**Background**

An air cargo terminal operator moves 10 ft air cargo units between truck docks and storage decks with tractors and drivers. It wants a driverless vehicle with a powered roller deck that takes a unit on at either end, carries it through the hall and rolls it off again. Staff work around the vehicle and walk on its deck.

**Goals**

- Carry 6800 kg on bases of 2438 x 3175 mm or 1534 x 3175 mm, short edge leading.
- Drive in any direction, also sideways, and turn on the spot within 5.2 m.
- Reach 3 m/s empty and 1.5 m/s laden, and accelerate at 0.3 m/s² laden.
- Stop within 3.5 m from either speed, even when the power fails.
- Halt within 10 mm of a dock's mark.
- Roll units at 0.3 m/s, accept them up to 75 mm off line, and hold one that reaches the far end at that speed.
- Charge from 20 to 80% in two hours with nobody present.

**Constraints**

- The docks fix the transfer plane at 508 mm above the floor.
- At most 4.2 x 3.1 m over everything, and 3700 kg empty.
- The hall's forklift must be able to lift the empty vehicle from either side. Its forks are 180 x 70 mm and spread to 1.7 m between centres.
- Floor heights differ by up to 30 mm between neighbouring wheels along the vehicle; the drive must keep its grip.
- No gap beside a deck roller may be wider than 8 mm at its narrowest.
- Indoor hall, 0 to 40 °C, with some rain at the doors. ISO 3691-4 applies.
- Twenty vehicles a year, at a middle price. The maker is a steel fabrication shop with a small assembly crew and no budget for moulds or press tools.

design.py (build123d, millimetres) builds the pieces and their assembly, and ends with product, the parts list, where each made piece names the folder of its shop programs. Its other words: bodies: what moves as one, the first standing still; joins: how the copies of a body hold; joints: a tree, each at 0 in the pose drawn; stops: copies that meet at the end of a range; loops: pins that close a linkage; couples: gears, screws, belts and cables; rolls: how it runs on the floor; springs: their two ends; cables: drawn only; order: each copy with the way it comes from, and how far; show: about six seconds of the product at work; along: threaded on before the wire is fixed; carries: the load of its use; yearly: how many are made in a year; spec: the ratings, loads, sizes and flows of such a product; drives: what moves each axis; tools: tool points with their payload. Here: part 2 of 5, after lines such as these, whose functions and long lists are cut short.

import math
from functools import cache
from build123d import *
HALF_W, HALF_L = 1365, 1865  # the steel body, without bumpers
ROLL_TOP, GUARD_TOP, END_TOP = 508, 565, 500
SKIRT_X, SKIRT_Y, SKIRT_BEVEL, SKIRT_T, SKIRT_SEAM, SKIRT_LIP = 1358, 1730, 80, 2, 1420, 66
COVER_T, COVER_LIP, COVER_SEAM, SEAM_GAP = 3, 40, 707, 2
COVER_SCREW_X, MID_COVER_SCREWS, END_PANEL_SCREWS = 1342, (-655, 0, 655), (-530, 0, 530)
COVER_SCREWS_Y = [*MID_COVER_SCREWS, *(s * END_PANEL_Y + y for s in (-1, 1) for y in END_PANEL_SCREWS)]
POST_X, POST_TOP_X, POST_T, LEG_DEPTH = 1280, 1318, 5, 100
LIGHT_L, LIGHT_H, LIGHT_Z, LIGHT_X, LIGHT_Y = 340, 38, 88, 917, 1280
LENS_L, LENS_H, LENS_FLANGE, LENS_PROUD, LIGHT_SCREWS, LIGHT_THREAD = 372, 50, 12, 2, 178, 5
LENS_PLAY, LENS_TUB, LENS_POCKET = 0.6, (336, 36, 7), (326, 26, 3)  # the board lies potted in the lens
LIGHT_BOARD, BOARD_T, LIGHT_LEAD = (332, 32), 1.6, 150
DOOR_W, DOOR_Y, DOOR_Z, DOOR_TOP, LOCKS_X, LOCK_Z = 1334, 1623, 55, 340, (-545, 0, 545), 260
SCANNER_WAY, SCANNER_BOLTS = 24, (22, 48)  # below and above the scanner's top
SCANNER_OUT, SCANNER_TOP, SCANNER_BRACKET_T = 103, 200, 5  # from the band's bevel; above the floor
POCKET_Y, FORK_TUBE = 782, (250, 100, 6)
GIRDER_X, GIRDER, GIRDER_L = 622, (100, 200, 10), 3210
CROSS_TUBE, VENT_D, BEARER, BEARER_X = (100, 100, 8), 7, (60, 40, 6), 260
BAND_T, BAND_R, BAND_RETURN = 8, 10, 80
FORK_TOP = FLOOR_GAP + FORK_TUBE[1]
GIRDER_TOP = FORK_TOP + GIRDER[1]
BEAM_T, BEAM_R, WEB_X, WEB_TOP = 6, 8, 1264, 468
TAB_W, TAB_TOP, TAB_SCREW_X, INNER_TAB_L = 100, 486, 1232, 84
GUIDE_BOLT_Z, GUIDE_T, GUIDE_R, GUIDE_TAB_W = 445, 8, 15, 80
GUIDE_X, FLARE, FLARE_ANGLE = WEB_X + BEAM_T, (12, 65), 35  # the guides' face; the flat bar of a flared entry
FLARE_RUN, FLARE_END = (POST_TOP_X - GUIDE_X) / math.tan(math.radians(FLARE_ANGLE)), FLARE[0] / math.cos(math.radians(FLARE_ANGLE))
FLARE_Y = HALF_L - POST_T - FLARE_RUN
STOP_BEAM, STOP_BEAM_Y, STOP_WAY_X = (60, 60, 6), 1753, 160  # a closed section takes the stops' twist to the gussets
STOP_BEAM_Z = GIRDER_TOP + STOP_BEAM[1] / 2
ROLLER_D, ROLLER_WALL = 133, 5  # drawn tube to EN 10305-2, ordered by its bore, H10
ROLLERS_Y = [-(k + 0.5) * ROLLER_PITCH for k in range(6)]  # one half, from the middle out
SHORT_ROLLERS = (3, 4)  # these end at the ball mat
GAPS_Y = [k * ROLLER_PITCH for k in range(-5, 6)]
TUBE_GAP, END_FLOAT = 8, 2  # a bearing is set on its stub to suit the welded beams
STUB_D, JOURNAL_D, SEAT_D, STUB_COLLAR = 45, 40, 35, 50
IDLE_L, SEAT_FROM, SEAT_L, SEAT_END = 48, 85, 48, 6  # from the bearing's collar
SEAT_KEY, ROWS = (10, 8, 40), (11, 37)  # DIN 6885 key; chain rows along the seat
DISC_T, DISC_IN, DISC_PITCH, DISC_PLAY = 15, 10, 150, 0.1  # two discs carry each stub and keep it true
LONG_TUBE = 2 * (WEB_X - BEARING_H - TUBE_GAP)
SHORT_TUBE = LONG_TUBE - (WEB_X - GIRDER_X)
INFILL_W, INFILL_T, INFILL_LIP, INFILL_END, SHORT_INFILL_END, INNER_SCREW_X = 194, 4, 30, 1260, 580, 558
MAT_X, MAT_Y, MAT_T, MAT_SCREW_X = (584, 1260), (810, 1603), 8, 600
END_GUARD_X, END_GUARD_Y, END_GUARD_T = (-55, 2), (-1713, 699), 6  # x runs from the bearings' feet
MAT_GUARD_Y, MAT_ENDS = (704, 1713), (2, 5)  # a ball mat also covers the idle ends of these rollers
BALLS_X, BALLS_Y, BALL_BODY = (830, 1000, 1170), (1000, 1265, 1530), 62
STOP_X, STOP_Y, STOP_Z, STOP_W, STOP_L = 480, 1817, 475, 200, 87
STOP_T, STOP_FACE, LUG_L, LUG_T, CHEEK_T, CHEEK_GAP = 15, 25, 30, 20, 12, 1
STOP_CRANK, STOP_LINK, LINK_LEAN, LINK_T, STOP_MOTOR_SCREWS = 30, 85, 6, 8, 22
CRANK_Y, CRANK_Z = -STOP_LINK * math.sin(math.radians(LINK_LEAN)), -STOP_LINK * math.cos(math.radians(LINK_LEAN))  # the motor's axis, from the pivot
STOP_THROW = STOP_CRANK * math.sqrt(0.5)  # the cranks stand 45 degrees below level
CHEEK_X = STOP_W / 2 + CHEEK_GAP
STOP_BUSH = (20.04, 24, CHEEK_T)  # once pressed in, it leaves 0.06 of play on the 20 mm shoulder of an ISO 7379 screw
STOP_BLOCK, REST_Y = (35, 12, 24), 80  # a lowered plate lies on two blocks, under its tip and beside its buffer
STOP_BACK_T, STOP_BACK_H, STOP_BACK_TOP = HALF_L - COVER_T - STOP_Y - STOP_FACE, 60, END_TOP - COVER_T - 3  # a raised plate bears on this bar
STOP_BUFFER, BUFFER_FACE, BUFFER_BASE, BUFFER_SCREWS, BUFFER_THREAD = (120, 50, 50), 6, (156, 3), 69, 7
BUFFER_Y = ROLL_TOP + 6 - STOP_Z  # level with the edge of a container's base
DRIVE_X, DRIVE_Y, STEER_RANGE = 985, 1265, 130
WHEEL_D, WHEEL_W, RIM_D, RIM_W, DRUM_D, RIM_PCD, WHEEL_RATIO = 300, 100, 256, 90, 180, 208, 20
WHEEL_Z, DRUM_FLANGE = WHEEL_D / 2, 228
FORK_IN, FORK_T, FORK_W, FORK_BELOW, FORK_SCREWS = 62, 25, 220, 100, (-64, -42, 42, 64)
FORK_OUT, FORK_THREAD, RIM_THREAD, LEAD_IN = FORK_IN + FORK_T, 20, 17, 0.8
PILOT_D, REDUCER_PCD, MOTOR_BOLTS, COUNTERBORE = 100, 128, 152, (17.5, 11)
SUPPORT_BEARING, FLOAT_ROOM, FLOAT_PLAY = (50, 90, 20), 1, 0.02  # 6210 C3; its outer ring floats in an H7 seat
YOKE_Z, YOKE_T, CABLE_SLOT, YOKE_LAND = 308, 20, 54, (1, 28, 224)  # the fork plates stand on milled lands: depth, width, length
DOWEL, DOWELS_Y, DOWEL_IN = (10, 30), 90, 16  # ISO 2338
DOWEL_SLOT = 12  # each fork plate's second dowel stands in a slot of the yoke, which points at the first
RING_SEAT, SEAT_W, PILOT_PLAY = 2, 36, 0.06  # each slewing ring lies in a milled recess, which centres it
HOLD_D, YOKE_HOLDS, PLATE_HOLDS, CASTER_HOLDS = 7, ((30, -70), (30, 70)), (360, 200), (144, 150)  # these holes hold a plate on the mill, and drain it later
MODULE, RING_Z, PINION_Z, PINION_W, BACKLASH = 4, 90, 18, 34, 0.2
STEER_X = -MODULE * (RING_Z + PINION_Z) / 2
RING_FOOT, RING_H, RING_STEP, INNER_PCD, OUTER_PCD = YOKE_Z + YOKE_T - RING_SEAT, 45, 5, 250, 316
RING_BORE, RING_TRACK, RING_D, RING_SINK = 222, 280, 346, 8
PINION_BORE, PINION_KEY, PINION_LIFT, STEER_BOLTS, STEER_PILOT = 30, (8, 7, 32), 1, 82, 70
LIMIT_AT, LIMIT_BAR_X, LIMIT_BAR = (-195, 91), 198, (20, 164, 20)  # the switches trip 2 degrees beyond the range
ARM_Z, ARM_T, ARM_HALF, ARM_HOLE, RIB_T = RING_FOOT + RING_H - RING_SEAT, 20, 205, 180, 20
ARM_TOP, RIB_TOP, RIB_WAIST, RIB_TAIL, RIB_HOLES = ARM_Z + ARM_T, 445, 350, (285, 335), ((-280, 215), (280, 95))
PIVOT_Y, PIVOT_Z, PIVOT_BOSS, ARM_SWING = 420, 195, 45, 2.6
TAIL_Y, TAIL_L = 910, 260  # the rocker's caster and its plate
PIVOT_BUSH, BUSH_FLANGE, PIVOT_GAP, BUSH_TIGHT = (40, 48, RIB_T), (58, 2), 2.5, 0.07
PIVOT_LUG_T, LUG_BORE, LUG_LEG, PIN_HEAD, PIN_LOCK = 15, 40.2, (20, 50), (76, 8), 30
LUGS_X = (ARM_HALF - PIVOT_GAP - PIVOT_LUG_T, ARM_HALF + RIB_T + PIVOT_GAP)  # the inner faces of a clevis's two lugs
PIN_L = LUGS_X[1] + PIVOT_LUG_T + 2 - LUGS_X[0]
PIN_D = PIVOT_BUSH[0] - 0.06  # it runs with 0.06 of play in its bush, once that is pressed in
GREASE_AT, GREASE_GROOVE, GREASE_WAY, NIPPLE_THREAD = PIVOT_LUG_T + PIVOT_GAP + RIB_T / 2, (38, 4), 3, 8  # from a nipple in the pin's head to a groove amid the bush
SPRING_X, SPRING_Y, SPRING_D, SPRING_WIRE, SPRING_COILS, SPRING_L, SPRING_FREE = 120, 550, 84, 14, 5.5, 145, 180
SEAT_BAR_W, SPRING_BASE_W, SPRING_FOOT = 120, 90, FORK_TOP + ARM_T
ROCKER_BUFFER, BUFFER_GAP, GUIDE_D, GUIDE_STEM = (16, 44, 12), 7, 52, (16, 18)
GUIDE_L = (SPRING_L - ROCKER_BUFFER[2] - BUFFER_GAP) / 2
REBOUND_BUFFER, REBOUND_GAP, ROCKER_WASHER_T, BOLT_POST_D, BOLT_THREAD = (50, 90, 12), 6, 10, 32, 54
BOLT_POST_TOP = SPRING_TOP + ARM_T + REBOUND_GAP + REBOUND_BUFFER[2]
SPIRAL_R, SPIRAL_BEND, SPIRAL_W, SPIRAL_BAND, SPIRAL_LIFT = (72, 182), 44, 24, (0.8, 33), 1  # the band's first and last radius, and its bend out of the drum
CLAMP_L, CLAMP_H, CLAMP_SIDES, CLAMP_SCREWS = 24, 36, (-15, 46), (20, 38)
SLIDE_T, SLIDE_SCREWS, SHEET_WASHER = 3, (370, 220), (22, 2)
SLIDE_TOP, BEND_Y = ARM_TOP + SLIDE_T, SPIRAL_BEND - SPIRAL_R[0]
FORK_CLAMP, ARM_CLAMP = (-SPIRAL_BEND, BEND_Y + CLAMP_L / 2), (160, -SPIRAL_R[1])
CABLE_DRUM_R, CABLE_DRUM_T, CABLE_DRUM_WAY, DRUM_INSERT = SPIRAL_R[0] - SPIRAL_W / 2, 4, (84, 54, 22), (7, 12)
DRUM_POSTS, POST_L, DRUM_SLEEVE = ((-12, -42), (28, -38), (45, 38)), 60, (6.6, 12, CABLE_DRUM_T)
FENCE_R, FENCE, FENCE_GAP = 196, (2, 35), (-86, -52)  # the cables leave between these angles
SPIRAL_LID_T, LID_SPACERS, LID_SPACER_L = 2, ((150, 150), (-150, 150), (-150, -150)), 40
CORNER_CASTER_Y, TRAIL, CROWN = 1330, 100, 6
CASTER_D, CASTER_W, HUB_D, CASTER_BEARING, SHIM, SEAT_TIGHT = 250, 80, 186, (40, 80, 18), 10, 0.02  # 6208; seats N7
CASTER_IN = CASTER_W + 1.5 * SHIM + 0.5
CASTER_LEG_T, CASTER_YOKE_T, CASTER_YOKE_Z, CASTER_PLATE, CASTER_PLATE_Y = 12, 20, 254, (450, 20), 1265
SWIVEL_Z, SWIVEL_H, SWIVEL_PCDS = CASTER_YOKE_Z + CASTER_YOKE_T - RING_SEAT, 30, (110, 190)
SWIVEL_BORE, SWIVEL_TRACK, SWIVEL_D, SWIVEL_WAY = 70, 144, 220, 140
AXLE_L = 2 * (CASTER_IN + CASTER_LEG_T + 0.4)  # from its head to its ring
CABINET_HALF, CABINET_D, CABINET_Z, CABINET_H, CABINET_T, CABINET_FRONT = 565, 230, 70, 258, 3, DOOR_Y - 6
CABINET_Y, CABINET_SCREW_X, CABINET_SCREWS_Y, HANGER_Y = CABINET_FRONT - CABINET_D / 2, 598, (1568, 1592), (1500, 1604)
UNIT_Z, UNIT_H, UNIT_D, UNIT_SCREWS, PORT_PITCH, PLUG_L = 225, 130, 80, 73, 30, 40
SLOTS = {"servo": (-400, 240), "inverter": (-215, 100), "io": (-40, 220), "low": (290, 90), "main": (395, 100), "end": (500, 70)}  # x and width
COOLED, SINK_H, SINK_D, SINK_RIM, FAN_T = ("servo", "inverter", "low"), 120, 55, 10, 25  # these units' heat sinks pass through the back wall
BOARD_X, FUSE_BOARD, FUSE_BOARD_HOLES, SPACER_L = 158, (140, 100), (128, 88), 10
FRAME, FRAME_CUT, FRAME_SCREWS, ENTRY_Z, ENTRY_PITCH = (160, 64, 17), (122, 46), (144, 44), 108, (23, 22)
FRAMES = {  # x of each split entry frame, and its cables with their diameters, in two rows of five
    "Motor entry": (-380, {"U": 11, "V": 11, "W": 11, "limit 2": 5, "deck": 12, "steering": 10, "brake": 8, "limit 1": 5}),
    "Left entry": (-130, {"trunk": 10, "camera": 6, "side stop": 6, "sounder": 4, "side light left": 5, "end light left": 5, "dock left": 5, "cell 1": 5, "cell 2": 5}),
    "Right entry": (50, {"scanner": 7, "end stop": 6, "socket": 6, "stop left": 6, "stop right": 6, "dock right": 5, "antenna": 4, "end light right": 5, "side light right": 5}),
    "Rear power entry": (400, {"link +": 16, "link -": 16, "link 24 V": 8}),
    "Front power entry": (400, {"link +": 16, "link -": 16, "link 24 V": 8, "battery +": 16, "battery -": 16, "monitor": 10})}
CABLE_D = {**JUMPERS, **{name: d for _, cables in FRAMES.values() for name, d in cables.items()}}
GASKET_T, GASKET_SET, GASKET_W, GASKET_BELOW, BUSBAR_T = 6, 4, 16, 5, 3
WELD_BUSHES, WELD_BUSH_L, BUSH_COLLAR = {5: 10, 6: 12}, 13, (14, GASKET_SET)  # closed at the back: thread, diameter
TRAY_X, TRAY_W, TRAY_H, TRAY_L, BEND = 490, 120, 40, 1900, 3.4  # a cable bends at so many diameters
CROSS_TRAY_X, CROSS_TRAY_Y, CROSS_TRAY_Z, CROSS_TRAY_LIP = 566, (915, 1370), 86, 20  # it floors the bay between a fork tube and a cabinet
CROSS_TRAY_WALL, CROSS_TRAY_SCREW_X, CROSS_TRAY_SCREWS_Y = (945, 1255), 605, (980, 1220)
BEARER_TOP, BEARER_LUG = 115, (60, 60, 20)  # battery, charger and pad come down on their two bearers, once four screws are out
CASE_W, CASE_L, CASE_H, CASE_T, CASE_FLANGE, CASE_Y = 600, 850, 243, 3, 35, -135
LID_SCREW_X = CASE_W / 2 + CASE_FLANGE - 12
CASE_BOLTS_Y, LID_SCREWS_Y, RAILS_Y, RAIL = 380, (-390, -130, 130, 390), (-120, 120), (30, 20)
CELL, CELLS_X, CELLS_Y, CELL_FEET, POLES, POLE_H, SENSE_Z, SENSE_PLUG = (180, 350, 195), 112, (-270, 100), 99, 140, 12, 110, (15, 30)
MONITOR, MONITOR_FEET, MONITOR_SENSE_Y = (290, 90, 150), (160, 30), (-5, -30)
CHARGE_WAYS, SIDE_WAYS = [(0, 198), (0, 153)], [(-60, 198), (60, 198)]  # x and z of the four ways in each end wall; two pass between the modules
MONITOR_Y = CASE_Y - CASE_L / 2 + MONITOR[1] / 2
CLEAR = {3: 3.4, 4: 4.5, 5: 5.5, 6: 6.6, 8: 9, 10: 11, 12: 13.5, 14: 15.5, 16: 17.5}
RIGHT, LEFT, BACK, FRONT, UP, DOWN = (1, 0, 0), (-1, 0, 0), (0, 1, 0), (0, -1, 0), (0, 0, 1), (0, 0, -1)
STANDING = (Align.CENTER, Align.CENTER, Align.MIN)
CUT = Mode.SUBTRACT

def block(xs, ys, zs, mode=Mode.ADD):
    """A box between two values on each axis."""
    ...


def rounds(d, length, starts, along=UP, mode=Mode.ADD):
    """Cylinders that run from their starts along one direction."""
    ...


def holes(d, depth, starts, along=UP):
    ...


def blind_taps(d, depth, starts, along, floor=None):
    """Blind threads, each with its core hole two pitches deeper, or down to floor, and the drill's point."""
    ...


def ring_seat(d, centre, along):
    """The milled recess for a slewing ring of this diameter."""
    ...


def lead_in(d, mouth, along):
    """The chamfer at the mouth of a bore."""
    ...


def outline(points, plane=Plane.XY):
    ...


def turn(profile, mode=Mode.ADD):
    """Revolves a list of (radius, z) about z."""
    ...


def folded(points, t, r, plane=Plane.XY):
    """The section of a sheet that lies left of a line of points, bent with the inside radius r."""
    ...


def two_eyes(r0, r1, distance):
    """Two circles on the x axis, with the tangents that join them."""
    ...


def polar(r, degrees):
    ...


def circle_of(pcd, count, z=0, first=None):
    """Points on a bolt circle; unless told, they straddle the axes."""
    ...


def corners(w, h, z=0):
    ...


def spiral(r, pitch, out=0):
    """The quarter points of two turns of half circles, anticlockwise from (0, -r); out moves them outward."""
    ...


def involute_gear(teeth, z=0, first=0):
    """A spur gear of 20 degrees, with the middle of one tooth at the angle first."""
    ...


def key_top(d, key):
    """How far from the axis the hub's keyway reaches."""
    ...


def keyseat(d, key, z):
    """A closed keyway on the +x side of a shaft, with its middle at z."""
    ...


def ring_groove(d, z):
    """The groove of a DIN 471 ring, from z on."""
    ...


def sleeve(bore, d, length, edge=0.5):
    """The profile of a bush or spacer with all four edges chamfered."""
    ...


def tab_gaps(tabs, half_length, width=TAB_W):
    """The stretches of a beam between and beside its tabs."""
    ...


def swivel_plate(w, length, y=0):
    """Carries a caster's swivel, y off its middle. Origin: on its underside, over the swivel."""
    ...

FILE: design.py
@cache
def make_light_lens():
    """Origin: on the band's inner face; z looks out."""
    with BuildPart() as p:
        with BuildSketch():
            RectangleRounded(LENS_L, LENS_H, 4)  # flange
        extrude(amount=-LENS_FLANGE)
        with BuildSketch():
            RectangleRounded(LIGHT_L - LENS_PLAY, LIGHT_H - LENS_PLAY, 4)
        extrude(amount=BAND_T + LENS_PROUD)
        for (length, width, depth), z in ((LENS_TUB, -LENS_FLANGE), (LENS_POCKET, LENS_TUB[2] - LENS_FLANGE)):
            with BuildSketch(Plane.XY.offset(z)):
                RectangleRounded(length, width, 6)  # room for the board, and for its LEDs
            extrude(amount=depth, mode=CUT)
        holes(CLEAR[3], LENS_FLANGE, [(s * LIGHT_SCREWS, 0, 0) for s in (-1, 1)], DOWN)
    return p.part


@cache
def make_light_potting():
    """Seals a light board and its lead into the lens. Origin: on the ledge that the board lies on."""
    with BuildPart() as p:
        with BuildSketch():
            RectangleRounded(*LENS_TUB[:2], 6)
        extrude(amount=-LENS_TUB[2])
        Box(*LIGHT_BOARD, 2 * BOARD_T, mode=CUT)
        holes(CABLE_D["end light left"], LENS_TUB[2], [(LIGHT_LEAD, 0, 0)], DOWN)
    return p.part


def bare_board(size, screws=()):
    with BuildPart() as p:
        Box(*size, BOARD_T, align=STANDING)
        if screws:
            holes(3.2, BOARD_T, screws)
    return p.part


@cache
def make_light_board():
    return bare_board(LIGHT_BOARD)


@cache
def make_scanner_bracket():
    """Origin: on the band's bevel, level with the scanner's top; y looks at the band."""
    t = SCANNER_BRACKET_T
    with BuildPart() as p:
        extrude(folded([(-SCANNER_OUT - 35, 0), (0, 0), (0, 68)], t, t, Plane.YZ), amount=40, both=True)
        holes(CLEAR[8], t, [(s * SCANNER_BOLTS[0], 0, SCANNER_BOLTS[1]) for s in (-1, 1)], FRONT)
        holes(CLEAR[6], t, [(x, -SCANNER_OUT, 0) for x in (-25, 25)])
    return p.part


# Roller deck

@cache
def make_guide_rail():
    """It runs from flare to flare, and its flange goes on behind them. Origin: the middle of its upper inner edge."""
    top, end, tip, relief = GUARD_TOP - COVER_T, FLARE_Y - 1, HALF_L - POST_T - 10, GUIDE_R + GUIDE_T + 1
    w, foot, slope = HALF_W - 2 * COVER_T - GUIDE_X, GUIDE_BOLT_Z - 20 - top, math.tan(math.radians(FLARE_ANGLE))
    behind = FLARE_END + 1.5
    with BuildPart() as p:
        extrude(folded([(w, 0), (0, 0), (0, foot)], GUIDE_T, GUIDE_R, Plane.XZ), amount=end, both=True)
        for gap in tab_gaps(GAPS_Y, end, GUIDE_TAB_W):
            block((0, GUIDE_T), gap, (foot, WEB_TOP - 2 - top), CUT)
        for s in (-1, 1):
            tongue = [(relief, end), (w, end), (w, tip), (behind + (tip - FLARE_Y) * slope, tip), (relief, FLARE_Y + (relief - behind) / slope)]
            extrude(outline([(x, s * y) for x, y in tongue]), amount=GUIDE_T, dir=DOWN)
        holes(CLEAR[12], GUIDE_T, [(0, y, GUIDE_BOLT_Z - top) for y in GAPS_Y], RIGHT)
        holes(6, GUIDE_T, [(COVER_SCREW_X - GUIDE_X, y, 0) for y in COVER_SCREWS_Y], DOWN)
    return p.part


def roller_tube(length):
    with BuildPart() as p:
        Cylinder(ROLLER_D / 2, length)
        Hole(ROLLER_D / 2 - ROLLER_WALL)
    return p.part


@cache
def make_roller_tube():
    return roller_tube(LONG_TUBE)


@cache
def make_short_roller_tube():
    return roller_tube(SHORT_TUBE)


ROLLER_DISC = sleeve(STUB_D, ROLLER_D - 2 * ROLLER_WALL - DISC_PLAY, DISC_T, 1)


@cache
def make_roller_disc():
    with BuildPart() as p:
        turn(ROLLER_DISC)
    return p.part


def stub_profile(steps):
    """(radius, z) of a roller's stub from its inner end out; z = 0 is the end of the bearing's collar."""
    r, outer = STUB_D / 2 - 0.02, -TUBE_GAP - DISC_IN - DISC_T
    inner, end = outer + DISC_T - DISC_PITCH, outer - DISC_PITCH - 6
    points = [(0, end), (r - 1, end), (r, end + 1), (r, inner), (STUB_COLLAR / 2, inner), (STUB_COLLAR / 2, outer), (r, outer), (r, -END_FLOAT)]
    for d, z in steps:
        points += [(d / 2, points[-1][1]), (d / 2, z - 1), (d / 2 - 1, z)]
    return points + [(0, points[-1][1])]


IDLE_STUB = stub_profile([(JOURNAL_D - 0.03, IDLE_L)])
DRIVE_STUB = stub_profile([(JOURNAL_D - 0.03, SEAT_FROM), (SEAT_D - 0.02, SEAT_FROM + SEAT_L + SEAT_END)])


@cache
def make_idle_stub():
    with BuildPart() as p:
        turn(IDLE_STUB)
    return p.part


@cache
def make_drive_stub():
    with BuildPart() as p:
        turn(DRIVE_STUB)
        ring_groove(SEAT_D, SEAT_FROM + SEAT_L)
        keyseat(SEAT_D, SEAT_KEY, SEAT_FROM + SEAT_L / 2)
    return p.part


def infill(left, photocell):
    """A walkway between two rollers, its lips folded back 4 off them. Origin: on its underside, at the deck's middle."""
    half, (back, down) = INFILL_W / 2, polar(INFILL_LIP, 60)
    line = [(half - back, INFILL_T - down), (half, INFILL_T), (-half, INFILL_T), (back - half, INFILL_T - down)]
    with BuildPart() as p:
        extrude(folded(line, INFILL_T, INFILL_T, Plane.YZ.offset(-left)), amount=left + INFILL_END, dir=RIGHT)
        holes(CLEAR[6], INFILL_T, [(x, 0, 0) for x in (-TAB_SCREW_X, -INNER_SCREW_X, INNER_SCREW_X, TAB_SCREW_X) if x > -left])
        if photocell:
            holes(18.5, INFILL_T, [(0, 0, 0)])
    return p.part


@cache
def make_infill():
    return infill(INFILL_END, False)


@cache
def make_sensor_infill():
    return infill(INFILL_END, True)


@cache
def make_short_infill():
    return infill(SHORT_INFILL_END, False)


@cache
def make_short_sensor_infill():
    return infill(SHORT_INFILL_END, True)


@cache
def make_end_guard():
    """A strip on the infills that shuts the rollers' ends. Origin: on its underside, at the web's inner face."""
    with BuildPart() as p:
        block(END_GUARD_X, END_GUARD_Y, (0, END_GUARD_T))
        for y in ROLLERS_Y + [-y for y in ROLLERS_Y[:2]]:  # clear of the bearings' flanges
            block((-17, 10), (y - 18, y + 18), (0, END_GUARD_T), CUT)
        holes(CLEAR[6], END_GUARD_T, [(TAB_SCREW_X - WEB_X, y, 0) for y in GAPS_Y[:-3]])
    return p.part


@cache
def make_ball_mat():
    """The lid of a drive unit's well; it also shuts the roller ends around it. Origin: under its middle ball."""
    x0, y0 = BALLS_X[1], BALLS_Y[1]
    (near, far), (first, last) = END_GUARD_X, MAT_GUARD_Y
    inner, outer = ([(x - x0, -ROLLERS_Y[k] - y0) for k in some] for x, some in ((GIRDER_X, SHORT_ROLLERS), (WEB_X, MAT_ENDS)))  # the bearings' feet
    with BuildPart() as p:
        with BuildSketch():
            with Locations((sum(MAT_X) / 2 - x0, sum(MAT_Y) / 2 - y0)):
                RectangleRounded(MAT_X[1] - MAT_X[0], MAT_Y[1] - MAT_Y[0], 4)
            with Locations((WEB_X + (near + far) / 2 - x0, (first + last) / 2 - y0)):
                RectangleRounded(far - near, last - first, 4)
            with Locations(*inner):
                Rectangle(-2 * near, 110)
            for back, size in ((16, (44, 32)), (5.5, (23, 52))):  # clear of the bearings' housings and flanges
                with Locations(*[(x - back, y) for x, y in inner + outer]):
                    RectangleRounded(*size, 3, mode=CUT)
            with Locations(*[(x - x0, y - y0) for x in BALLS_X for y in BALLS_Y]):
                Circle(BALL_BODY / 2 + 0.25, mode=CUT)
        extrude(amount=MAT_T)
        holes(CLEAR[6], MAT_T, [(x - x0, y - y0, 0) for x in (MAT_SCREW_X, TAB_SCREW_X) for y in GAPS_Y[-3:]])
    return p.part


# Plate stops. Cheek, lug, crank and link are drawn flat: their x looks at the deck, their y up.

@cache
def make_stop_plate():
    """Origin: on the pivot, with z = 0 on the face that the load strikes."""
    with BuildPart() as p:
        with BuildSketch():
            Rectangle(STOP_W, STOP_L, align=(Align.CENTER, Align.MIN))
            fillet(vertices().group_by(Axis.Y)[-1], 12)
            with Locations(*[(s * STOP_W / 2, 0) for s in (-1, 1)]):
                Rectangle(2 * LUG_T, 2 * LUG_L, mode=CUT)
        extrude(amount=STOP_T)
        blind_taps(6, BUFFER_THREAD, [(s * BUFFER_SCREWS, BUFFER_Y, 0) for s in (-1, 1)], UP)
    return p.part


@cache
def make_stop_buffer():
    """A block of cellular polyurethane, bonded between a steel base on z = 0 and a steel face, which spreads the knock of a thin edge."""
    (w, d, h), (base, t) = STOP_BUFFER, BUFFER_BASE
    with BuildPart() as p:
        Box(w, d, t + h + BUFFER_FACE, align=STANDING)
        chamfer(p.edges().filter_by(Axis.X).group_by(Axis.Z)[-1], 3)
        Box(base, d, t, align=STANDING)
        holes(CLEAR[6], t, [(s * BUFFER_SCREWS, 0, 0) for s in (-1, 1)])
    return p.part


@cache
def make_stop_lug():
    with BuildPart() as p:
        with BuildSketch():
            add(two_eyes(22, 10, STOP_CRANK), rotation=-45)
            add(outline([(0, 0), (STOP_THROW, -STOP_THROW), (LUG_L, -STOP_THROW + 4), (LUG_L, STOP_FACE), (0, STOP_FACE)]))
        extrude(amount=LUG_T)
        holes(16, LUG_T, [(0, 0, 0)])
        holes(6, LUG_T, [(STOP_THROW, -STOP_THROW, 0)])
    return p.part


@cache
def make_stop_cheek():
    """It stands in the end beam's notch, and sits on the stop beam."""
    back, top, foot = STOP_Y - HALF_L + COVER_T, END_TOP - COVER_T - STOP_Z, GIRDER_TOP - STOP_Z
    web, notch, nose, rest = back + BEAM_T, STOP_BACK_TOP - STOP_BACK_H - STOP_Z, REST_Y + STOP_BLOCK[1] / 2 + 1, STOP_FACE - STOP_T
    (w, h, wall), beam = STOP_BEAM, Vector(STOP_Y - STOP_BEAM_Y, STOP_BEAM_Z - STOP_Z)
    near, far = beam.X - w / 2, beam.X + w / 2 - 2 * wall
    with BuildPart() as p:
        with BuildSketch():
            add(outline([(back + 3, top), (back, top - 3), (back, notch), (web, notch), (web, foot + 9), (web + 9, foot), (near, foot), (near, beam.Y), (far, beam.Y), (far, beam.Y + h / 2),
                         (nose, rest - STOP_BLOCK[2]), (nose, rest), (nose - 15, top)]))
            with Locations(beam):
                RectangleRounded(w, h, 2 * wall, mode=CUT)
        extrude(amount=CHEEK_T)
        holes(STOP_BUSH[1], CHEEK_T, [(0, 0, 0)])
        holes(24.4, CHEEK_T, [(CRANK_Y, CRANK_Z, 0)])
        holes(5, CHEEK_T, [(CRANK_Y + s * STOP_MOTOR_SCREWS, CRANK_Z + s * STOP_MOTOR_SCREWS, 0) for s in (-1, 1)])
        holes(14, CHEEK_T, [(CRANK_Y + STOP_THROW, CRANK_Z - STOP_THROW, 0)])  # lets a key reach the crank pin
    return p.part


@cache
def make_stop_block():
    with BuildPart() as p:
        Box(*STOP_BLOCK, align=STANDING)
    return p.part


@cache
def make_stop_back():
    with BuildPart() as p:
        Box(2 * CHEEK_X, STOP_BACK_T, STOP_BACK_H, align=STANDING)
    return p.part


@cache
def make_stop_crank():
    with BuildPart() as p:
        with BuildSketch():
            add(two_eyes(10, 10, STOP_CRANK))
            Circle(14)
        extrude(amount=LUG_T)
        holes(12, LUG_T, [(0, 0, 0)])
        holes(6, LUG_T, [(STOP_CRANK, 0, 0)])
        holes(6, 14, [(0, 14, LUG_T / 2)], FRONT)  # set screw, on the shaft's flat
    return p.part


@cache
def make_stop_link():
    with BuildPart() as p:
        extrude(two_eyes(10, 10, STOP_LINK), amount=LINK_T, dir=UP)
        holes(8, LINK_T, [(0, 0, 0), (STOP_LINK, 0, 0)])
    return p.part


def bush_profile(size, flange=None):
    """Pressing it in closes its bore to size; the running clearance comes off the pin, unless that is bought."""
    points = sleeve(size[0] + BUSH_TIGHT - 0.01, size[1] + BUSH_TIGHT, size[2])
    if flange:
        (bore, _), (seat, _), r, t = points[-1], points[2], flange[0] / 2, flange[1]
        return [(bore + 0.5, -t), (r - 0.5, -t), (r, 0.5 - t), (r, 0), (seat, 0), *points[3:-1], (bore, 0.5 - t)]
    return points


@cache
def make_stop_bush():
    with BuildPart() as p:
        turn(bush_profile(STOP_BUSH))
    return p.part


# Rockers. Rib and lug are drawn flat about the pivot: their x looks at the caster, their y up.

def clamp_screws(place):
    return [(place * Pos(0, y, 0)).position for y in CLAMP_SCREWS]


@cache
def make_arm_plate():
    with BuildPart() as p:
        Box(2 * ARM_HALF, 2 * ARM_HALF, ARM_T, align=STANDING)
        Hole(ARM_HOLE / 2)
        ring_seat(RING_D, (0, 0, 0), UP)
        holes(CLEAR[10], ARM_T, circle_of(OUTER_PCD, 8))
        holes(COUNTERBORE[0], RING_SINK, circle_of(OUTER_PCD, 8, ARM_T), DOWN)
        holes(6, ARM_T, corners(*SLIDE_SCREWS) + clamp_screws(Pos(*ARM_CLAMP)) + [(*point, 0) for point in LID_SPACERS])
    return p.part


@cache
def make_slide_sheet():
    """The spiral of cables slides on it."""
    with BuildPart() as p:
        with BuildSketch():
            RectangleRounded(2 * ARM_HALF - 16, 2 * ARM_HALF, 10)
            Circle(ARM_HOLE / 2 - 2, mode=CUT)
        extrude(amount=SLIDE_T)
        holes(COUNTERBORE[0], SLIDE_T, circle_of(OUTER_PCD, 8))
        holes(CLEAR[6], SLIDE_T, corners(*SLIDE_SCREWS) + clamp_screws(Pos(*ARM_CLAMP)))
        holes(14, SLIDE_T, [(*point, 0) for point in LID_SPACERS])
    return p.part


SPIRAL_PITCH, BAND_TAIL = (SPIRAL_R[1] - SPIRAL_R[0]) / 2, ARM_CLAMP[0] + CLAMP_L / 2


@cache
def make_cable_band():
    """It keeps the cables upright in their two rows, and pushes them out to the fence when they unwind. Origin: on the steering axis."""
    t, h = SPIRAL_BAND
    with BuildPart() as p:
        with BuildSketch():
            with BuildLine():
                ends = []
                for out in (-t / 2, t / 2):
                    points, bend = spiral(SPIRAL_R[0], SPIRAL_PITCH, out), SPIRAL_BEND + out
                    first, last = Line((-bend, BEND_Y + CLAMP_L), (-bend, BEND_Y)), Line(points[-1], (BAND_TAIL, points[-1].Y))
                    RadiusArc(first @ 1, points[0], -bend)
                    for k in range(0, 8, 2):
                        ThreePointArc(*points[k:k + 3])
                    ends.append((first @ 0, last @ 1))
                for pair_of_ends in zip(*ends):
                    Line(*pair_of_ends)
            make_face()
        extrude(amount=h, dir=UP)
    return p.part


@cache
def make_cable_drum():
    """A snail that the spiral winds on to; the cables rise through its floor, and are clamped inside it. Origin: on the steering axis, level with the slide sheet."""
    t, bend, (w, d, r), screws = CABLE_DRUM_T, SPIRAL_BEND - SPIRAL_W / 2, CABLE_DRUM_WAY, clamp_screws(FORK_CLAMP_AT)
    with BuildPart() as p:
        with BuildSketch():
            Circle(ARM_HOLE / 2 - 4)
            with Locations((w / 2 + FORK_CLAMP[0] + CLAMP_SIDES[0], d / 2 + BEND_Y + CLAMP_L + 2)):
                RectangleRounded(w, d, r, mode=CUT)
        extrude(amount=-t)
        with BuildSketch():
            with BuildLine():
                ends = []
                for out in (-t, 0):
                    points = spiral(CABLE_DRUM_R, SPIRAL_W, out)
                    nose = CenterArc((0, BEND_Y), bend + out, 185, 85)
                    ThreePointArc(*points[:3])
                    tail = CenterArc((0, -SPIRAL_W / 4), CABLE_DRUM_R + 3 * SPIRAL_W / 4 + out, 90, 125)
                    ends.append((nose @ 0, tail @ 1))
                for pair_of_ends in zip(*ends):
                    Line(*pair_of_ends)
            make_face()
        extrude(amount=CLAMP_H, dir=UP)
        rounds(16, DRUM_INSERT[1] + 2, screws, DOWN)
        holes(DRUM_INSERT[0], DRUM_INSERT[1] + 2, screws, DOWN)
        holes(DRUM_SLEEVE[1], t, [(*point, 0) for point in DRUM_POSTS], DOWN)
    return p.part


FENCE_ARC = 360 + FENCE_GAP[0] - FENCE_GAP[1]


@cache
def make_cable_fence():
    """It hangs from the spiral's lid. Origin: on the steering axis, at its upper edge."""
    with BuildPart() as p:
        with BuildSketch(Plane.XZ.rotated((0, 0, FENCE_GAP[1]))):
            with Locations((FENCE_R, -FENCE[1] / 2)):
                Rectangle(*FENCE)
        revolve(axis=Axis.Z, revolution_arc=FENCE_ARC)
    return p.part


@cache
def make_spiral_lid():
    """It keeps the turns from climbing over each other."""
    with BuildPart() as p:
        with BuildSketch():
            Circle(FENCE_R + 4)
            for point in map(Vector, LID_SPACERS):
                with Locations(point.normalized() * FENCE_R):
                    SlotCenterToCenter(2 * (point.length - FENCE_R), 28, rotation=math.degrees(math.atan2(point.Y, point.X)))
            Circle(CABLE_DRUM_R - 10, mode=CUT)
        extrude(amount=SPIRAL_LID_T)
        holes(CLEAR[6], SPIRAL_LID_T, [(*point, 0) for point in LID_SPACERS])
    return p.part


def about_pivot(points):
    return [(y - PIVOT_Y, z - PIVOT_Z) for y, z in points]


@cache
def make_arm_rib():
    """It passes over the steered fork, under the rollers and over the caster."""
    tail = TAIL_Y + TAIL_L / 2
    nose = about_pivot([(PIVOT_Y + 20, RIB_WAIST), (PIVOT_Y - 120, RIB_TOP), (40, RIB_TOP), (-150, ARM_TOP), (-ARM_HALF, ARM_TOP), (-ARM_HALF, ARM_Z), (ARM_HALF - 25, ARM_Z), (PIVOT_Y - 90, PIVOT_Z - 20)])
    with BuildPart() as p:
        with BuildSketch():
            add(outline([*nose, polar(PIVOT_BOSS, -105), (0, 0), polar(PIVOT_BOSS, -78), *about_pivot([(tail, z) for z in RIB_TAIL])]))
            Circle(PIVOT_BOSS)
            fillet([v for v in vertices() if (v.X, v.Y) in [(round(x, 6), round(y, 6)) for x, y in (nose[0], nose[6])]], 50)
        extrude(amount=RIB_T)
        holes(PIVOT_BUSH[1], RIB_T, [(0, 0, 0)])
        holes(10, RIB_T, [(*point, 0) for point in RIB_HOLES])  # for lifting eyes
    return p.part


@cache
def make_tail_plate():
    return swivel_plate(2 * ARM_HALF, TAIL_L)


@cache
def make_pivot_lug():
    """It sits astride a fork tube."""
    (w, h, wall), (leg, down), tube = FORK_TUBE, LUG_LEG, DRIVE_Y - POCKET_Y
    near, far = tube - w / 2 - leg, tube + w / 2 + leg
    foot = about_pivot([(near, FORK_TOP + 15), (near, FORK_TOP - down), (far, FORK_TOP - down), (far, FORK_TOP + 15)])
    with BuildPart() as p:
        with BuildSketch():
            add(outline([*foot, polar(PIVOT_BOSS, 70), (0, 0), polar(PIVOT_BOSS, 145)]))
            Circle(PIVOT_BOSS)
            with Locations(*about_pivot([(tube, FORK_TOP - h / 2)])):
                RectangleRounded(w, h, 2 * wall, mode=CUT)
        extrude(amount=PIVOT_LUG_T)
        holes(LUG_BORE, PIVOT_LUG_T, [(0, 0, 0)])
        holes(8, PIVOT_LUG_T, [(PIN_LOCK, 0, 0)])
    return p.part


@cache
def make_pivot_bush():
    with BuildPart() as p:
        turn(bush_profile(PIVOT_BUSH, BUSH_FLANGE))
    return p.part


def pin_profile(stock=0):
    r, (head, t) = PIN_D / 2 + stock, PIN_HEAD
    return [(0, -t), (head / 2 - 1, -t), (head / 2, 1 - t), (head / 2, 0), (r, 0), (r, PIN_L - 2), (r - 2, PIN_L), (0, PIN_L)]


@cache
def make_pivot_pin():
    """A screw through its head keeps it in its clevis, and from turning; so its grease always comes out on the side that bears no load."""
    (floor, w), head = GREASE_GROOVE, PIN_HEAD[1]
    with BuildPart() as p:
        turn(pin_profile())
        turn([(floor / 2, GREASE_AT - w / 2), (PIN_D, GREASE_AT - w / 2), (PIN_D, GREASE_AT + w / 2), (floor / 2, GREASE_AT + w / 2)], CUT)
        holes(CLEAR[8], head, [(PIN_LOCK, 0, 0)], DOWN)
        blind_taps(6, NIPPLE_THREAD, [(0, 0, -head)], UP, head + GREASE_AT + GREASE_WAY)
        holes(GREASE_WAY, PIN_D, [(0, 0, GREASE_AT)], LEFT)
    return p.part


def seat_bar(half, w, middle):
    """Carries two spring guides, with a hole for the bolt's post between them."""
    with BuildPart() as p:
        Box(2 * half, w, ARM_T, align=STANDING)
        Hole(middle / 2)
        holes(GUIDE_STEM[0] + 0.5, ARM_T, [(s * SPRING_X, 0, 0) for s in (-1, 1)])
    return p.part


@cache
def make_seat_bar():
    return seat_bar(ARM_HALF, SEAT_BAR_W, REBOUND_BUFFER[0])


@cache
def make_spring_base():
    return seat_bar(LUGS_X[0] - 15, SPRING_BASE_W, BOLT_POST_D + 0.2)


@cache
def make_bolt_post():
    """It stands in the spring base, on the fork tube."""
    length = BOLT_POST_TOP - FORK_TOP
    with BuildPart() as p:
        Cylinder(BOLT_POST_D / 2, length, align=STANDING)
        blind_taps(16, BOLT_THREAD, [(0, 0, length)], DOWN)
    return p.part


@cache
def make_rocker_washer():
    with BuildPart() as p:
        Cylinder(REBOUND_BUFFER[1] / 2 + 2, ROCKER_WASHER_T, align=STANDING)
        Hole(CLEAR[16] / 2)
    return p.part


SPRING_GUIDE = [(0, -GUIDE_STEM[1]), (GUIDE_STEM[0] / 2 - 1, -GUIDE_STEM[1]), (GUIDE_STEM[0] / 2, 1 - GUIDE_STEM[1]), (GUIDE_STEM[0] / 2, 0),
                (GUIDE_D / 2, 0), (GUIDE_D / 2, GUIDE_L - 3), (GUIDE_D / 2 - 3, GUIDE_L), (0, GUIDE_L)]


@cache
def make_spring_guide():
    with BuildPart() as p:
        turn(SPRING_GUIDE)
    return p.part


@cache
def make_spring():
    with BuildPart() as p:
        Cylinder(SPRING_D / 2, SPRING_L, align=STANDING)
        Hole(SPRING_D / 2 - SPRING_WIRE)
    return p.part


@cache
def make_rocker_buffer():
    with BuildPart() as p:
        turn(sleeve(*ROCKER_BUFFER))
    return p.part


@cache
def make_rebound_buffer():
    with BuildPart() as p:
        turn(sleeve(*REBOUND_BUFFER))
    return p.part


@cache
def make_limit_bar():
    """The steering limit switches come under its ends."""
    with BuildPart() as p:
        Box(*LIMIT_BAR, align=STANDING)
    return p.part


# Steered fork. Its side plates are drawn flat about the wheel's axis, with z = 0 on their inner face.

FORK_X, FORK_CLAMP_AT = FORK_IN + FORK_T / 2, Pos(*FORK_CLAMP) * Rot(0, 0, -90)
DOWELS = [(s * FORK_X, y, 0) for s in (-1, 1) for y in (-DOWELS_Y, DOWELS_Y)]
DOWEL_HOLES, DOWEL_SLOTS = DOWELS[::2], DOWELS[1::2]


def yoke_outline():
    with BuildSketch() as sketch:
        Circle(150)
        add(outline([(-90, 120), (LIMIT_AT[0] - 20, LIMIT_AT[1] + 22), (STEER_X - 50, 50), (STEER_X - 50, -50), (LIMIT_AT[0] - 20, -LIMIT_AT[1] - 22), (-90, -120)][::-1]))
        RectangleRounded(210, CABLE_SLOT, 10, mode=CUT)
    return sketch.sketch


@cache
def make_yoke():
    """The ring's recess and the gearmotor's bore are milled in one set-up, which fixes the gears' centre distance."""
    depth, width, length = YOKE_LAND
    with BuildPart() as p:
        extrude(yoke_outline(), amount=YOKE_T, dir=UP)
        ring_seat(RING_TRACK, (0, 0, YOKE_T), DOWN)
        with BuildSketch():
            with GridLocations(2 * FORK_X, 1, 2, 1):
                SlotCenterToCenter(length, width, rotation=90)
        extrude(amount=depth, mode=CUT)
        holes(STEER_PILOT, YOKE_T, [(STEER_X, 0, 0)])
        lead_in(STEER_PILOT, (STEER_X, 0, 0), UP)
        holes(CLEAR[10], YOKE_T, circle_of(INNER_PCD, 8))
        holes(CLEAR[12], YOKE_T, [(s * FORK_X, y, 0) for s in (-1, 1) for y in FORK_SCREWS])
        holes(DOWEL[0], YOKE_T, DOWEL_HOLES)
        with BuildSketch():
            with Locations(*DOWEL_SLOTS):
                SlotOverall(DOWEL_SLOT, DOWEL[0], rotation=90)
        extrude(amount=YOKE_T, mode=CUT)
        holes(HOLD_D, YOKE_T, [(*point, 0) for point in YOKE_HOLDS])
        holes(8, YOKE_T, [(x + STEER_X, y, 0) for x, y, _ in corners(STEER_BOLTS, STEER_BOLTS)])
        holes(6, YOKE_T, [(*point, 0) for point in DRUM_POSTS])
        holes(12, YOKE_T, [(LIMIT_AT[0], s * LIMIT_AT[1], 0) for s in (-1, 1)])
    return p.part


FORK_H = YOKE_Z + YOKE_LAND[0] - WHEEL_Z


def fork_outline(stock=0):
    with BuildSketch() as sketch:
        with Locations((0, -FORK_BELOW)):
            Rectangle(FORK_W, FORK_BELOW + FORK_H + stock, align=(Align.CENTER, Align.MIN))
        fillet(vertices().group_by(Axis.Y)[0], 25)
        with Locations((0, FORK_H)):
            RectangleRounded(CABLE_SLOT, 80, 12, mode=CUT)
    return sketch.sketch


def fork_plate():
    with BuildPart() as p:
        extrude(fork_outline(), amount=FORK_T)
        blind_taps(12, FORK_THREAD, [(x, FORK_H, FORK_T / 2) for x in FORK_SCREWS], FRONT)
        holes(DOWEL[0], DOWEL_IN + 2, [(s * DOWELS_Y, FORK_H, FORK_T / 2) for s in (-1, 1)], FRONT)
        holes(10, FORK_T, corners(MOTOR_BOLTS, MOTOR_BOLTS))  # for the motor on one side, for a puller on the other
    return p.part


@cache
def make_motor_plate():
    with BuildPart() as p:
        add(fork_plate())
        holes(PILOT_D, FORK_T, [(0, 0, 0)])
        lead_in(PILOT_D, (0, 0, FORK_T), DOWN)
        holes(CLEAR[10], FORK_T, circle_of(REDUCER_PCD, 6))
        holes(*COUNTERBORE, circle_of(REDUCER_PCD, 6, FORK_T), DOWN)
    return p.part

@cache
def make_bearing_plate():
    _, d, w = SUPPORT_BEARING
    with BuildPart() as p:
        add(fork_plate())
        holes(d + FLOAT_PLAY, w + 1 + FLOAT_ROOM, [(0, 0, 0)])
        holes(d - 8, FORK_T, [(0, 0, 0)])
        lead_in(d, (0, 0, 0), UP)
    return p.part


WHEEL_RIM = [(DRUM_D / 2 + 1, 0), (DRUM_FLANGE / 2 + 1, 0), (DRUM_FLANGE / 2 + 1, RIM_W - WHEEL_W + 1), (DRUM_FLANGE / 2 + 2, RIM_W - WHEEL_W),
             (RIM_D / 2 - 1, RIM_W - WHEEL_W), (RIM_D / 2, RIM_W - WHEEL_W + 1), *sleeve(DRUM_D, RIM_D, RIM_W, 1)[3:]]  # recessed for the drum's flange


@cache
def make_wheel_rim():
    with BuildPart() as p:
        turn(WHEEL_RIM)
        blind_taps(10, RIM_THREAD, circle_of(RIM_PCD, 6), UP)
    return p.part


@cache
def make_steering_pinion():
    with BuildPart() as p:
        extrude(involute_gear(PINION_Z, first=180 / PINION_Z), amount=PINION_W, dir=UP)
        Hole(PINION_BORE / 2)
        lead_in(PINION_BORE, (0, 0, 0), UP)
        block((0, key_top(PINION_BORE, PINION_KEY)), (-PINION_KEY[0] / 2, PINION_KEY[0] / 2), (0, PINION_W), CUT)
    return p.part


# Casters

@cache
def make_caster_yoke():
    with BuildPart() as p:
        with BuildSketch():
            with Locations((0, 15)):
                RectangleRounded(2 * (CASTER_IN + CASTER_LEG_T + 12), 220, 20)
        extrude(amount=CASTER_YOKE_T)
        Hole(SWIVEL_BORE / 2)
        holes(SWIVEL_TRACK + PILOT_PLAY, RING_SEAT, [(0, 0, CASTER_YOKE_T)], DOWN)
        holes(12, CASTER_YOKE_T, circle_of(SWIVEL_PCDS[0], 4))
        holes(HOLD_D, CASTER_YOKE_T, corners(*CASTER_HOLDS))
    return p.part


@cache
def make_caster_leg():
    """Drawn flat about the axle."""
    top = CASTER_YOKE_Z - CASTER_D / 2
    with BuildPart() as p:
        with BuildSketch():
            add(outline([polar(45, -130), (0, 0), polar(45, 15), (10, top), (-TRAIL - 80, top), (-TRAIL - 80, top - 20)]))
            Circle(45)
            Circle(CASTER_BEARING[0] / 2 + 0.15, mode=CUT)
        extrude(amount=CASTER_LEG_T, dir=UP)
    return p.part


def hub_profile():
    """Two bearing seats with a shoulder between them."""
    r, seat, w = HUB_D / 2, (CASTER_BEARING[1] - SEAT_TIGHT) / 2, CASTER_BEARING[2]
    half = [(seat - 4, w), (seat, w), (seat, 1), (seat + 1, 0), (r - 1, 0), (r, 1)]
    return half + [(x, CASTER_W - z) for x, z in half[::-1]]


@cache
def make_caster_hub():
    with BuildPart() as p:
        turn(hub_profile())
    return p.part


AXLE_R = CASTER_BEARING[0] / 2 - 0.015
CASTER_AXLE = [(0, -6), (24, -6), (25, -5), (25, 0), (AXLE_R, 0), (AXLE_R, AXLE_L + 5), (AXLE_R - 1, AXLE_L + 6), (0, AXLE_L + 6)]
HUB_SPACER = sleeve(CASTER_BEARING[0] + 0.5, 50, CASTER_W - 2 * CASTER_BEARING[2])
WHEEL_SPACER = sleeve(CASTER_BEARING[0] + 0.5, 50, SHIM)


@cache
def make_caster_axle():
    with BuildPart() as p:
        turn(CASTER_AXLE)
        ring_groove(CASTER_BEARING[0], AXLE_L)
    return p.part


@cache
def make_hub_spacer():
    with BuildPart() as p:
        turn(HUB_SPACER)
    return p.part


@cache
def make_wheel_spacer():
    with BuildPart() as p:
        turn(WHEEL_SPACER)
    return p.part


# Cabinets, trays and battery case

def unit_feet(w):
    return corners(w - 24, 2 * UNIT_SCREWS) if w > 200 else [(0, s * UNIT_SCREWS, 0) for s in (-1, 1)]


FRAMES_X = sorted({x for x, _ in FRAMES.values()})
UNIT_FEET = [(x + dx, UNIT_Z + dz) for x, w in SLOTS.values() for dx, dz, _ in unit_feet(w)]
FRAME_FEET = [(x + dx, ENTRY_Z + dz) for x in FRAMES_X for dx, dz, _ in corners(*FRAME_SCREWS)]
WALL_SCREWS = UNIT_FEET + FRAME_FEET


@cache
def make_cabinet_shell():
    """Back, roof and a lip with three tabs for the door's locks. Origin: the middle of the cabinet's lower front edge."""
    t, tab = CABINET_T, LOCK_Z - 15 - CABINET_Z
    with BuildPart() as p:
        extrude(folded([(CABINET_D, t), (CABINET_D, CABINET_H), (0, CABINET_H), (0, tab)], t, t, Plane.YZ), amount=CABINET_HALF, both=True)
        fillet(p.edges().filter_by(Axis.Y).group_by(Axis.Z)[0], t + 0.5)
        for a, b in zip(LOCKS_X, LOCKS_X[1:]):
            block((a + 20, b - 20), (0, t), (tab, CABINET_H - 20), CUT)
        holes(WELD_BUSHES[6] + 0.2, t, [(x, 0, LOCK_Z - CABINET_Z) for x in LOCKS_X], BACK)
        with BuildSketch(Plane((0, CABINET_D, -CABINET_Z), x_dir=RIGHT, z_dir=FRONT)):
            with Locations(*[(x, ENTRY_Z) for x in FRAMES_X]):
                RectangleRounded(*FRAME_CUT, 4)
            for x, w in [SLOTS[slot] for slot in COOLED]:
                with Locations((x, UNIT_Z)):
                    RectangleRounded(w - 2 * SINK_RIM + 4, SINK_H + 4, 2)
            with Locations(*WALL_SCREWS):
                Circle(WELD_BUSHES[5] / 2 + 0.1)
            with Locations((BOARD_X, UNIT_Z)), GridLocations(*FUSE_BOARD_HOLES, 2, 2):
                Circle(1.5)
        extrude(amount=t, mode=CUT)
    return p.part


@cache
def make_cabinet_floor():
    """Floor and sides; a flange on each side hangs the cabinet on the girders. Origin: the middle of its underside."""
    t, hang, brim = CABINET_T, GIRDER_TOP - CABINET_Z, CABINET_SCREW_X + 16
    right = [(CABINET_HALF + t, 0), (CABINET_HALF + t, hang), (brim, hang)]
    with BuildPart() as p:
        extrude(folded([(-x, z) for x, z in right[::-1]] + right, t, t, Plane.XZ), amount=CABINET_D / 2, both=True)
        for y, s in zip(HANGER_Y, (1, -1)):
            block((-brim, brim), (CABINET_Y - y, s * CABINET_D), (CABINET_H, hang + t), CUT)
        holes(CLEAR[8], t, [(s * CABINET_SCREW_X, CABINET_Y - y, hang) for s in (-1, 1) for y in CABINET_SCREWS_Y])
    return p.part


@cache
def make_fuse_board():
    return bare_board(FUSE_BOARD, corners(*FUSE_BOARD_HOLES))


@cache
def make_cable_tray():
    half = TRAY_W / 2
    with BuildPart() as p:
        extrude(folded([(-half, TRAY_H), (-half, 0), (half, 0), (half, TRAY_H)], SKIRT_T, SKIRT_T, Plane.XZ), amount=TRAY_L / 2, both=True)
        holes(CLEAR[6], SKIRT_T, [(0, s * POCKET_Y, 0) for s in (-1, 1)])
        with BuildSketch():
            with GridLocations(70, 200, 2, 7):
                SlotOverall(25, 7, rotation=90)  # for cable ties
        extrude(amount=SKIRT_T, mode=CUT)
    return p.part


@cache
def make_cross_tray():
    """It hangs under the girders, and carries the cables from the trays and the battery to a cabinet. Origin: on its underside, amid the vehicle."""
    t, (near, far), (first, last) = SKIRT_T, CROSS_TRAY_Y, CROSS_TRAY_WALL
    right = [(CROSS_TRAY_X, 0), (CROSS_TRAY_X, FORK_TOP - t - CROSS_TRAY_Z), (CROSS_TRAY_SCREW_X + 15, FORK_TOP - t - CROSS_TRAY_Z)]
    with BuildPart() as p:
        extrude(folded([(t - far, -CROSS_TRAY_LIP), (t - far, 0), (-near - t, 0), (-near - t, -CROSS_TRAY_LIP)], t, t, Plane.YZ), amount=CROSS_TRAY_X - 4 * t, both=True)
        extrude(folded([(-x, z) for x, z in right[::-1]] + right, t, t, Plane.XZ.offset(first)), amount=last - first, dir=FRONT)
        holes(CLEAR[6], t, [(s * CROSS_TRAY_SCREW_X, -y, right[-1][1]) for s in (-1, 1) for y in CROSS_TRAY_SCREWS_Y])
        with BuildSketch():
            with Locations((0, -(near + far) / 2)), GridLocations(100, 75, 11, 6):
                SlotOverall(25, 7)  # for cable ties; they also drain it
        extrude(amount=t, mode=CUT)
    return p.part


def lid_screws(z=0):
    return [(s * LID_SCREW_X, y, z) for s in (-1, 1) for y in LID_SCREWS_Y]


@cache
def make_battery_case():
    half, brim = CASE_W / 2, CASE_W / 2 + CASE_FLANGE
    line = [(-brim, CASE_H - CASE_T), (-half, CASE_H - CASE_T), (-half, 0), (half, 0), (half, CASE_H - CASE_T), (brim, CASE_H - CASE_T)]
    with BuildPart() as p:
        extrude(folded(line, CASE_T, CASE_T, Plane.XZ), amount=CASE_L / 2, both=True)
        holes(CLEAR[6], CASE_T, corners(2 * BEARER_X, 2 * CASE_BOLTS_Y))
        holes(WELD_BUSHES[5] + 0.2, CASE_T, [(s * MONITOR_FEET[0], MONITOR_Y + MONITOR_FEET[1] - CASE_Y, 0) for s in (-1, 1)] + lid_screws(CASE_H - CASE_T))
    return p.part


@cache
def make_case_wall():
    """Its ears close the rim for the lid's gasket. Origin: the middle of its lower edge."""
    side, brim = CASE_W / 2 + CASE_T, CASE_W / 2 + CASE_FLANGE
    right = [(side, 0), (side, CASE_H - 45), (brim, CASE_H - 12), (brim, CASE_H)]
    with BuildPart() as p:
        with BuildSketch():
            add(outline(right + [(-x, z) for x, z in right[::-1]]))
            with Locations(*[(x, z - BEARER_TOP) for x, z in CHARGE_WAYS + SIDE_WAYS]):
                Circle(12.75, mode=CUT)
        extrude(amount=CASE_T)
    return p.part


def lid_sheet(t, hole):
    with BuildPart() as p:
        with BuildSketch():
            RectangleRounded(CASE_W + 2 * CASE_FLANGE, CASE_L + 20, 5)
        extrude(amount=t)
        holes(hole, t, lid_screws())
    return p.part


@cache
def make_battery_lid():
    return lid_sheet(CASE_T, CLEAR[5])


@cache
def make_lid_gasket():
    """The rim presses it to two thirds, where the lid meets its weld bushes; it also insulates the lid over the poles."""
    return lid_sheet(GASKET_T, BUSH_COLLAR[0] + 1)


@cache
def make_module_rail():
    """Lies across the case and keeps the modules clear of its floor."""
    with BuildPart() as p:
        Box(2 * (CELLS_X + CELL_FEET + 25), *RAIL)
        holes(6, RAIL[1], [(s * CELLS_X + f * CELL_FEET, 0, RAIL[1] / 2) for s in (-1, 1) for f in (-1, 1)], DOWN)
    return p.part


def busbar(span):
    with BuildPart() as p:
        with BuildSketch():
            RectangleRounded(span + 30, 30, 5)
        extrude(amount=BUSBAR_T)
        holes(CLEAR[8], BUSBAR_T, [(s * span / 2, 0, 0) for s in (-1, 1)])
    return p.part


@cache
def make_short_busbar():
    return busbar(CELLS_Y[1] - CELLS_Y[0] - 2 * POLES)


@cache
def make_long_busbar():
    return busbar(2 * CELLS_X)


# Standard parts, with their threads plain. From M5 up, screws are class 8.8 or better; each that has no lock nut goes in with thread locker.

SCREWS = {
    "Cover screw": "ISO7380 M6x10", "Skirt screw": "ISO7380 M5x8", "Infill screw": "ISO7380 M6x10", "Guard screw": "ISO7380 M6x16", "Mat screw": "ISO7380 M6x16",
    "Bearing bolt": "ISO4017 M14x40", "Collar screw": "ISO4026 M8x6", "Guide bolt": "ISO4017 M12x35", "Gearmotor bolt": "ISO4017 M10x20",
    "Swivel screw": "ISO4762 M12x40", "Caster screw": "ISO4762 M12x35", "Inner ring screw": "ISO4762 M10x35", "Outer ring screw": "ISO4762 M10x30",
    "Fork screw": "ISO4762 M12x35", "Reducer screw": "ISO4762 M10x30", "Motor screw": "ISO4762 M10x25", "Rim bolt": "ISO4017 M10x25",
    "Clamp screw": "ISO4762 M6x50", "Sheet screw": "ISO7380 M6x12", "Drum screw": "ISO7380 M6x16", "Spiral lid screw": "ISO7380 M6x10",
    "Steering screw": "ISO4762 M8x20", "Pin screw": "ISO4762 M8x20", "Rocker bolt": "ISO4017 M16x60",
    "Stop motor screw": "ISO4762 M5x16", "Crank set screw": "ISO4026 M6x8", "Buffer screw": "ISO4762 M6x8",
    "Cabinet bolt": "ISO4017 M8x12", "Unit screw": "ISO4762 M5x10", "Frame screw": "ISO4762 M5x25", "Board screw": "ISO7045 M3x6", "Tray screw": "ISO4762 M6x8", "Cross tray bolt": "ISO4017 M6x12",
    "Bearer screw": "ISO4762 M10x25", "Case bolt": "ISO4017 M6x10", "Charger bolt": "ISO4017 M6x10", "Pad screw": "ISO4762 M6x30", "Lid screw": "ISO7380 M5x10",
    "Module screw": "ISO4762 M6x12", "Monitor screw": "ISO4762 M5x10", "Pole bolt": "ISO4017 M8x12", "Light screw": "ISO7045 M3x16",
    "Scanner screw": "ISO4762 M6x12", "Bracket bolt": "ISO4017 M8x16", "Sensor screw": "ISO7380 M4x12", "Socket screw": "ISO7380 M4x20", "Panel screw": "ISO7380 M4x8"}
HEADS = {  # across and high, by standard and thread
    "ISO4017": {6: (10, 4), 8: (13, 5.3), 10: (16, 6.4), 12: (18, 7.5), 14: (21, 8.8), 16: (24, 10)}, "ISO4762": {5: (8.5, 5), 6: (10, 6), 8: (13, 8), 10: (16, 10), 12: (18, 12)},
    "ISO7380": {4: (7.6, 2.2), 5: (9.5, 2.75), 6: (10.5, 3.3)}, "ISO7045": {3: (5.6, 2.4)}, "ISO4026": {6: (6, 0), 8: (8, 0)}}


def hexagon(across, z0, z1, mode=Mode.ADD):
    with BuildSketch(Plane.XY.offset(z0)) as sketch:
        RegularPolygon(across / 2, 6, major_radius=False)
    extrude(sketch.sketch, amount=z1 - z0, mode=mode)


@cache
def make_screw(name):
    standard, size = SCREWS[name].split()
    d, length = map(int, size[1:].split("x"))
    across, high = HEADS[standard][d]
    with BuildPart() as p:
        turn([(0, -length), (d / 2 - 0.5, -length), (d / 2, 0.5 - length), (d / 2, 0), (0, 0)])
        if standard == "ISO4017":
            hexagon(across, 0, high)
            return p.part
        if standard == "ISO4762":
            Cylinder(across / 2, high, align=STANDING)
        elif high:
            turn([(0, 0), (across / 2, 0), (across / 2, 0.15 * high), (0.42 * across, 0.55 * high), (0.22 * across, high), (0, high)])
        hexagon(0.8 * d if standard == "ISO4762" else 0.55 * d, high - 0.4 * d, high, CUT)
    return p.part


@cache
def make_sheet_screw():
    """Its wide captive washer spreads the grip on the plastic."""
    with BuildPart() as p:
        add(make_screw("Sheet screw").moved(Location((0, 0, SHEET_WASHER[1]))))
        Cylinder(SHEET_WASHER[0] / 2, SHEET_WASHER[1], align=STANDING)
    return p.part


SHOULDER_SCREWS = {  # ISO 7379: shoulder, its length, thread, its length, head, its height
    "Stop pin": (20, 20, 16, 22, 30, 14), "Link pin": (8, 10, 6, 11, 13, 5.5)}


@cache
def make_shoulder_screw(name):
    """Origin: where the shoulder seats."""
    d, length, m, thread, head, high = SHOULDER_SCREWS[name]
    with BuildPart() as p:
        turn([(0, -thread), (m / 2 - 0.6, -thread), (m / 2, 0.6 - thread), (m / 2, 0), (d / 2 - 0.02, 0), (d / 2 - 0.02, length), (head / 2, length), (head / 2, length + high), (0, length + high)])
        hexagon(d / 2, length + high / 3, length + high, CUT)
    return p.part


LOCK_NUTS = {"Bearing nut": (14, 21, 12.8, 17), "Guide nut": (12, 18, 10.8, 14.4), "Socket nut": (4, 7, 3.2, 5)}  # ISO 10511: thread, across, hexagon's height, height


@cache
def make_lock_nut(name):
    d, across, flats, high = LOCK_NUTS[name]
    with BuildPart() as p:
        hexagon(across, 0, flats)
        turn([(0, flats), (0.47 * across, flats), (0.4 * across, high), (0, high)])
        Hole(d / 2)
    return p.part


@cache
def make_grease_nipple():
    """DIN 71412 A; its hexagon bears on z = 0."""
    with BuildPart() as p:
        turn([(0, -5.5), (2.5, -5.5), (3, -5), (3, 4), (2.25, 5.5), (3.25, 7.5), (2, 10), (0, 10)])
        hexagon(7, 0, 3)
    return p.part


@cache
def make_drum_sleeve():
    """It takes the screw's preload off the nylon."""
    with BuildPart() as p:
        turn(sleeve(*DRUM_SLEEVE))
    return p.part


@cache
def make_drum_insert():
    with BuildPart() as p:
        rounds(*DRUM_INSERT, [(0, 0, 0)], DOWN)
        Hole(3)
    return p.part


@cache
def make_fork_dowel():
    r, length = DOWEL[0] / 2, DOWEL[1]
    with BuildPart() as p:
        turn([(0, 0), (r - 1, 0), (r, 1), (r, length - 1), (r - 1, length), (0, length)])
    return p.part


def weld_bush(m, collar=None):
    """Closed at the back, so that its screw opens no way into the box. Its face is z = 0."""
    with BuildPart() as p:
        rounds(WELD_BUSHES[m], WELD_BUSH_L, [(0, 0, 0)], DOWN)
        if collar:
            rounds(*collar, [(0, 0, 0)], DOWN)
        holes(m, WELD_BUSH_L - 3, [(0, 0, 0)], DOWN)
    return p.part


@cache
def make_cabinet_bush():
    return weld_bush(5)


@cache
def make_case_bush():
    """Its collar lies on the sheet, and sets the squeeze of the lid's gasket."""
    return weld_bush(5, BUSH_COLLAR)


@cache
def make_lock_bush():
    return weld_bush(6)
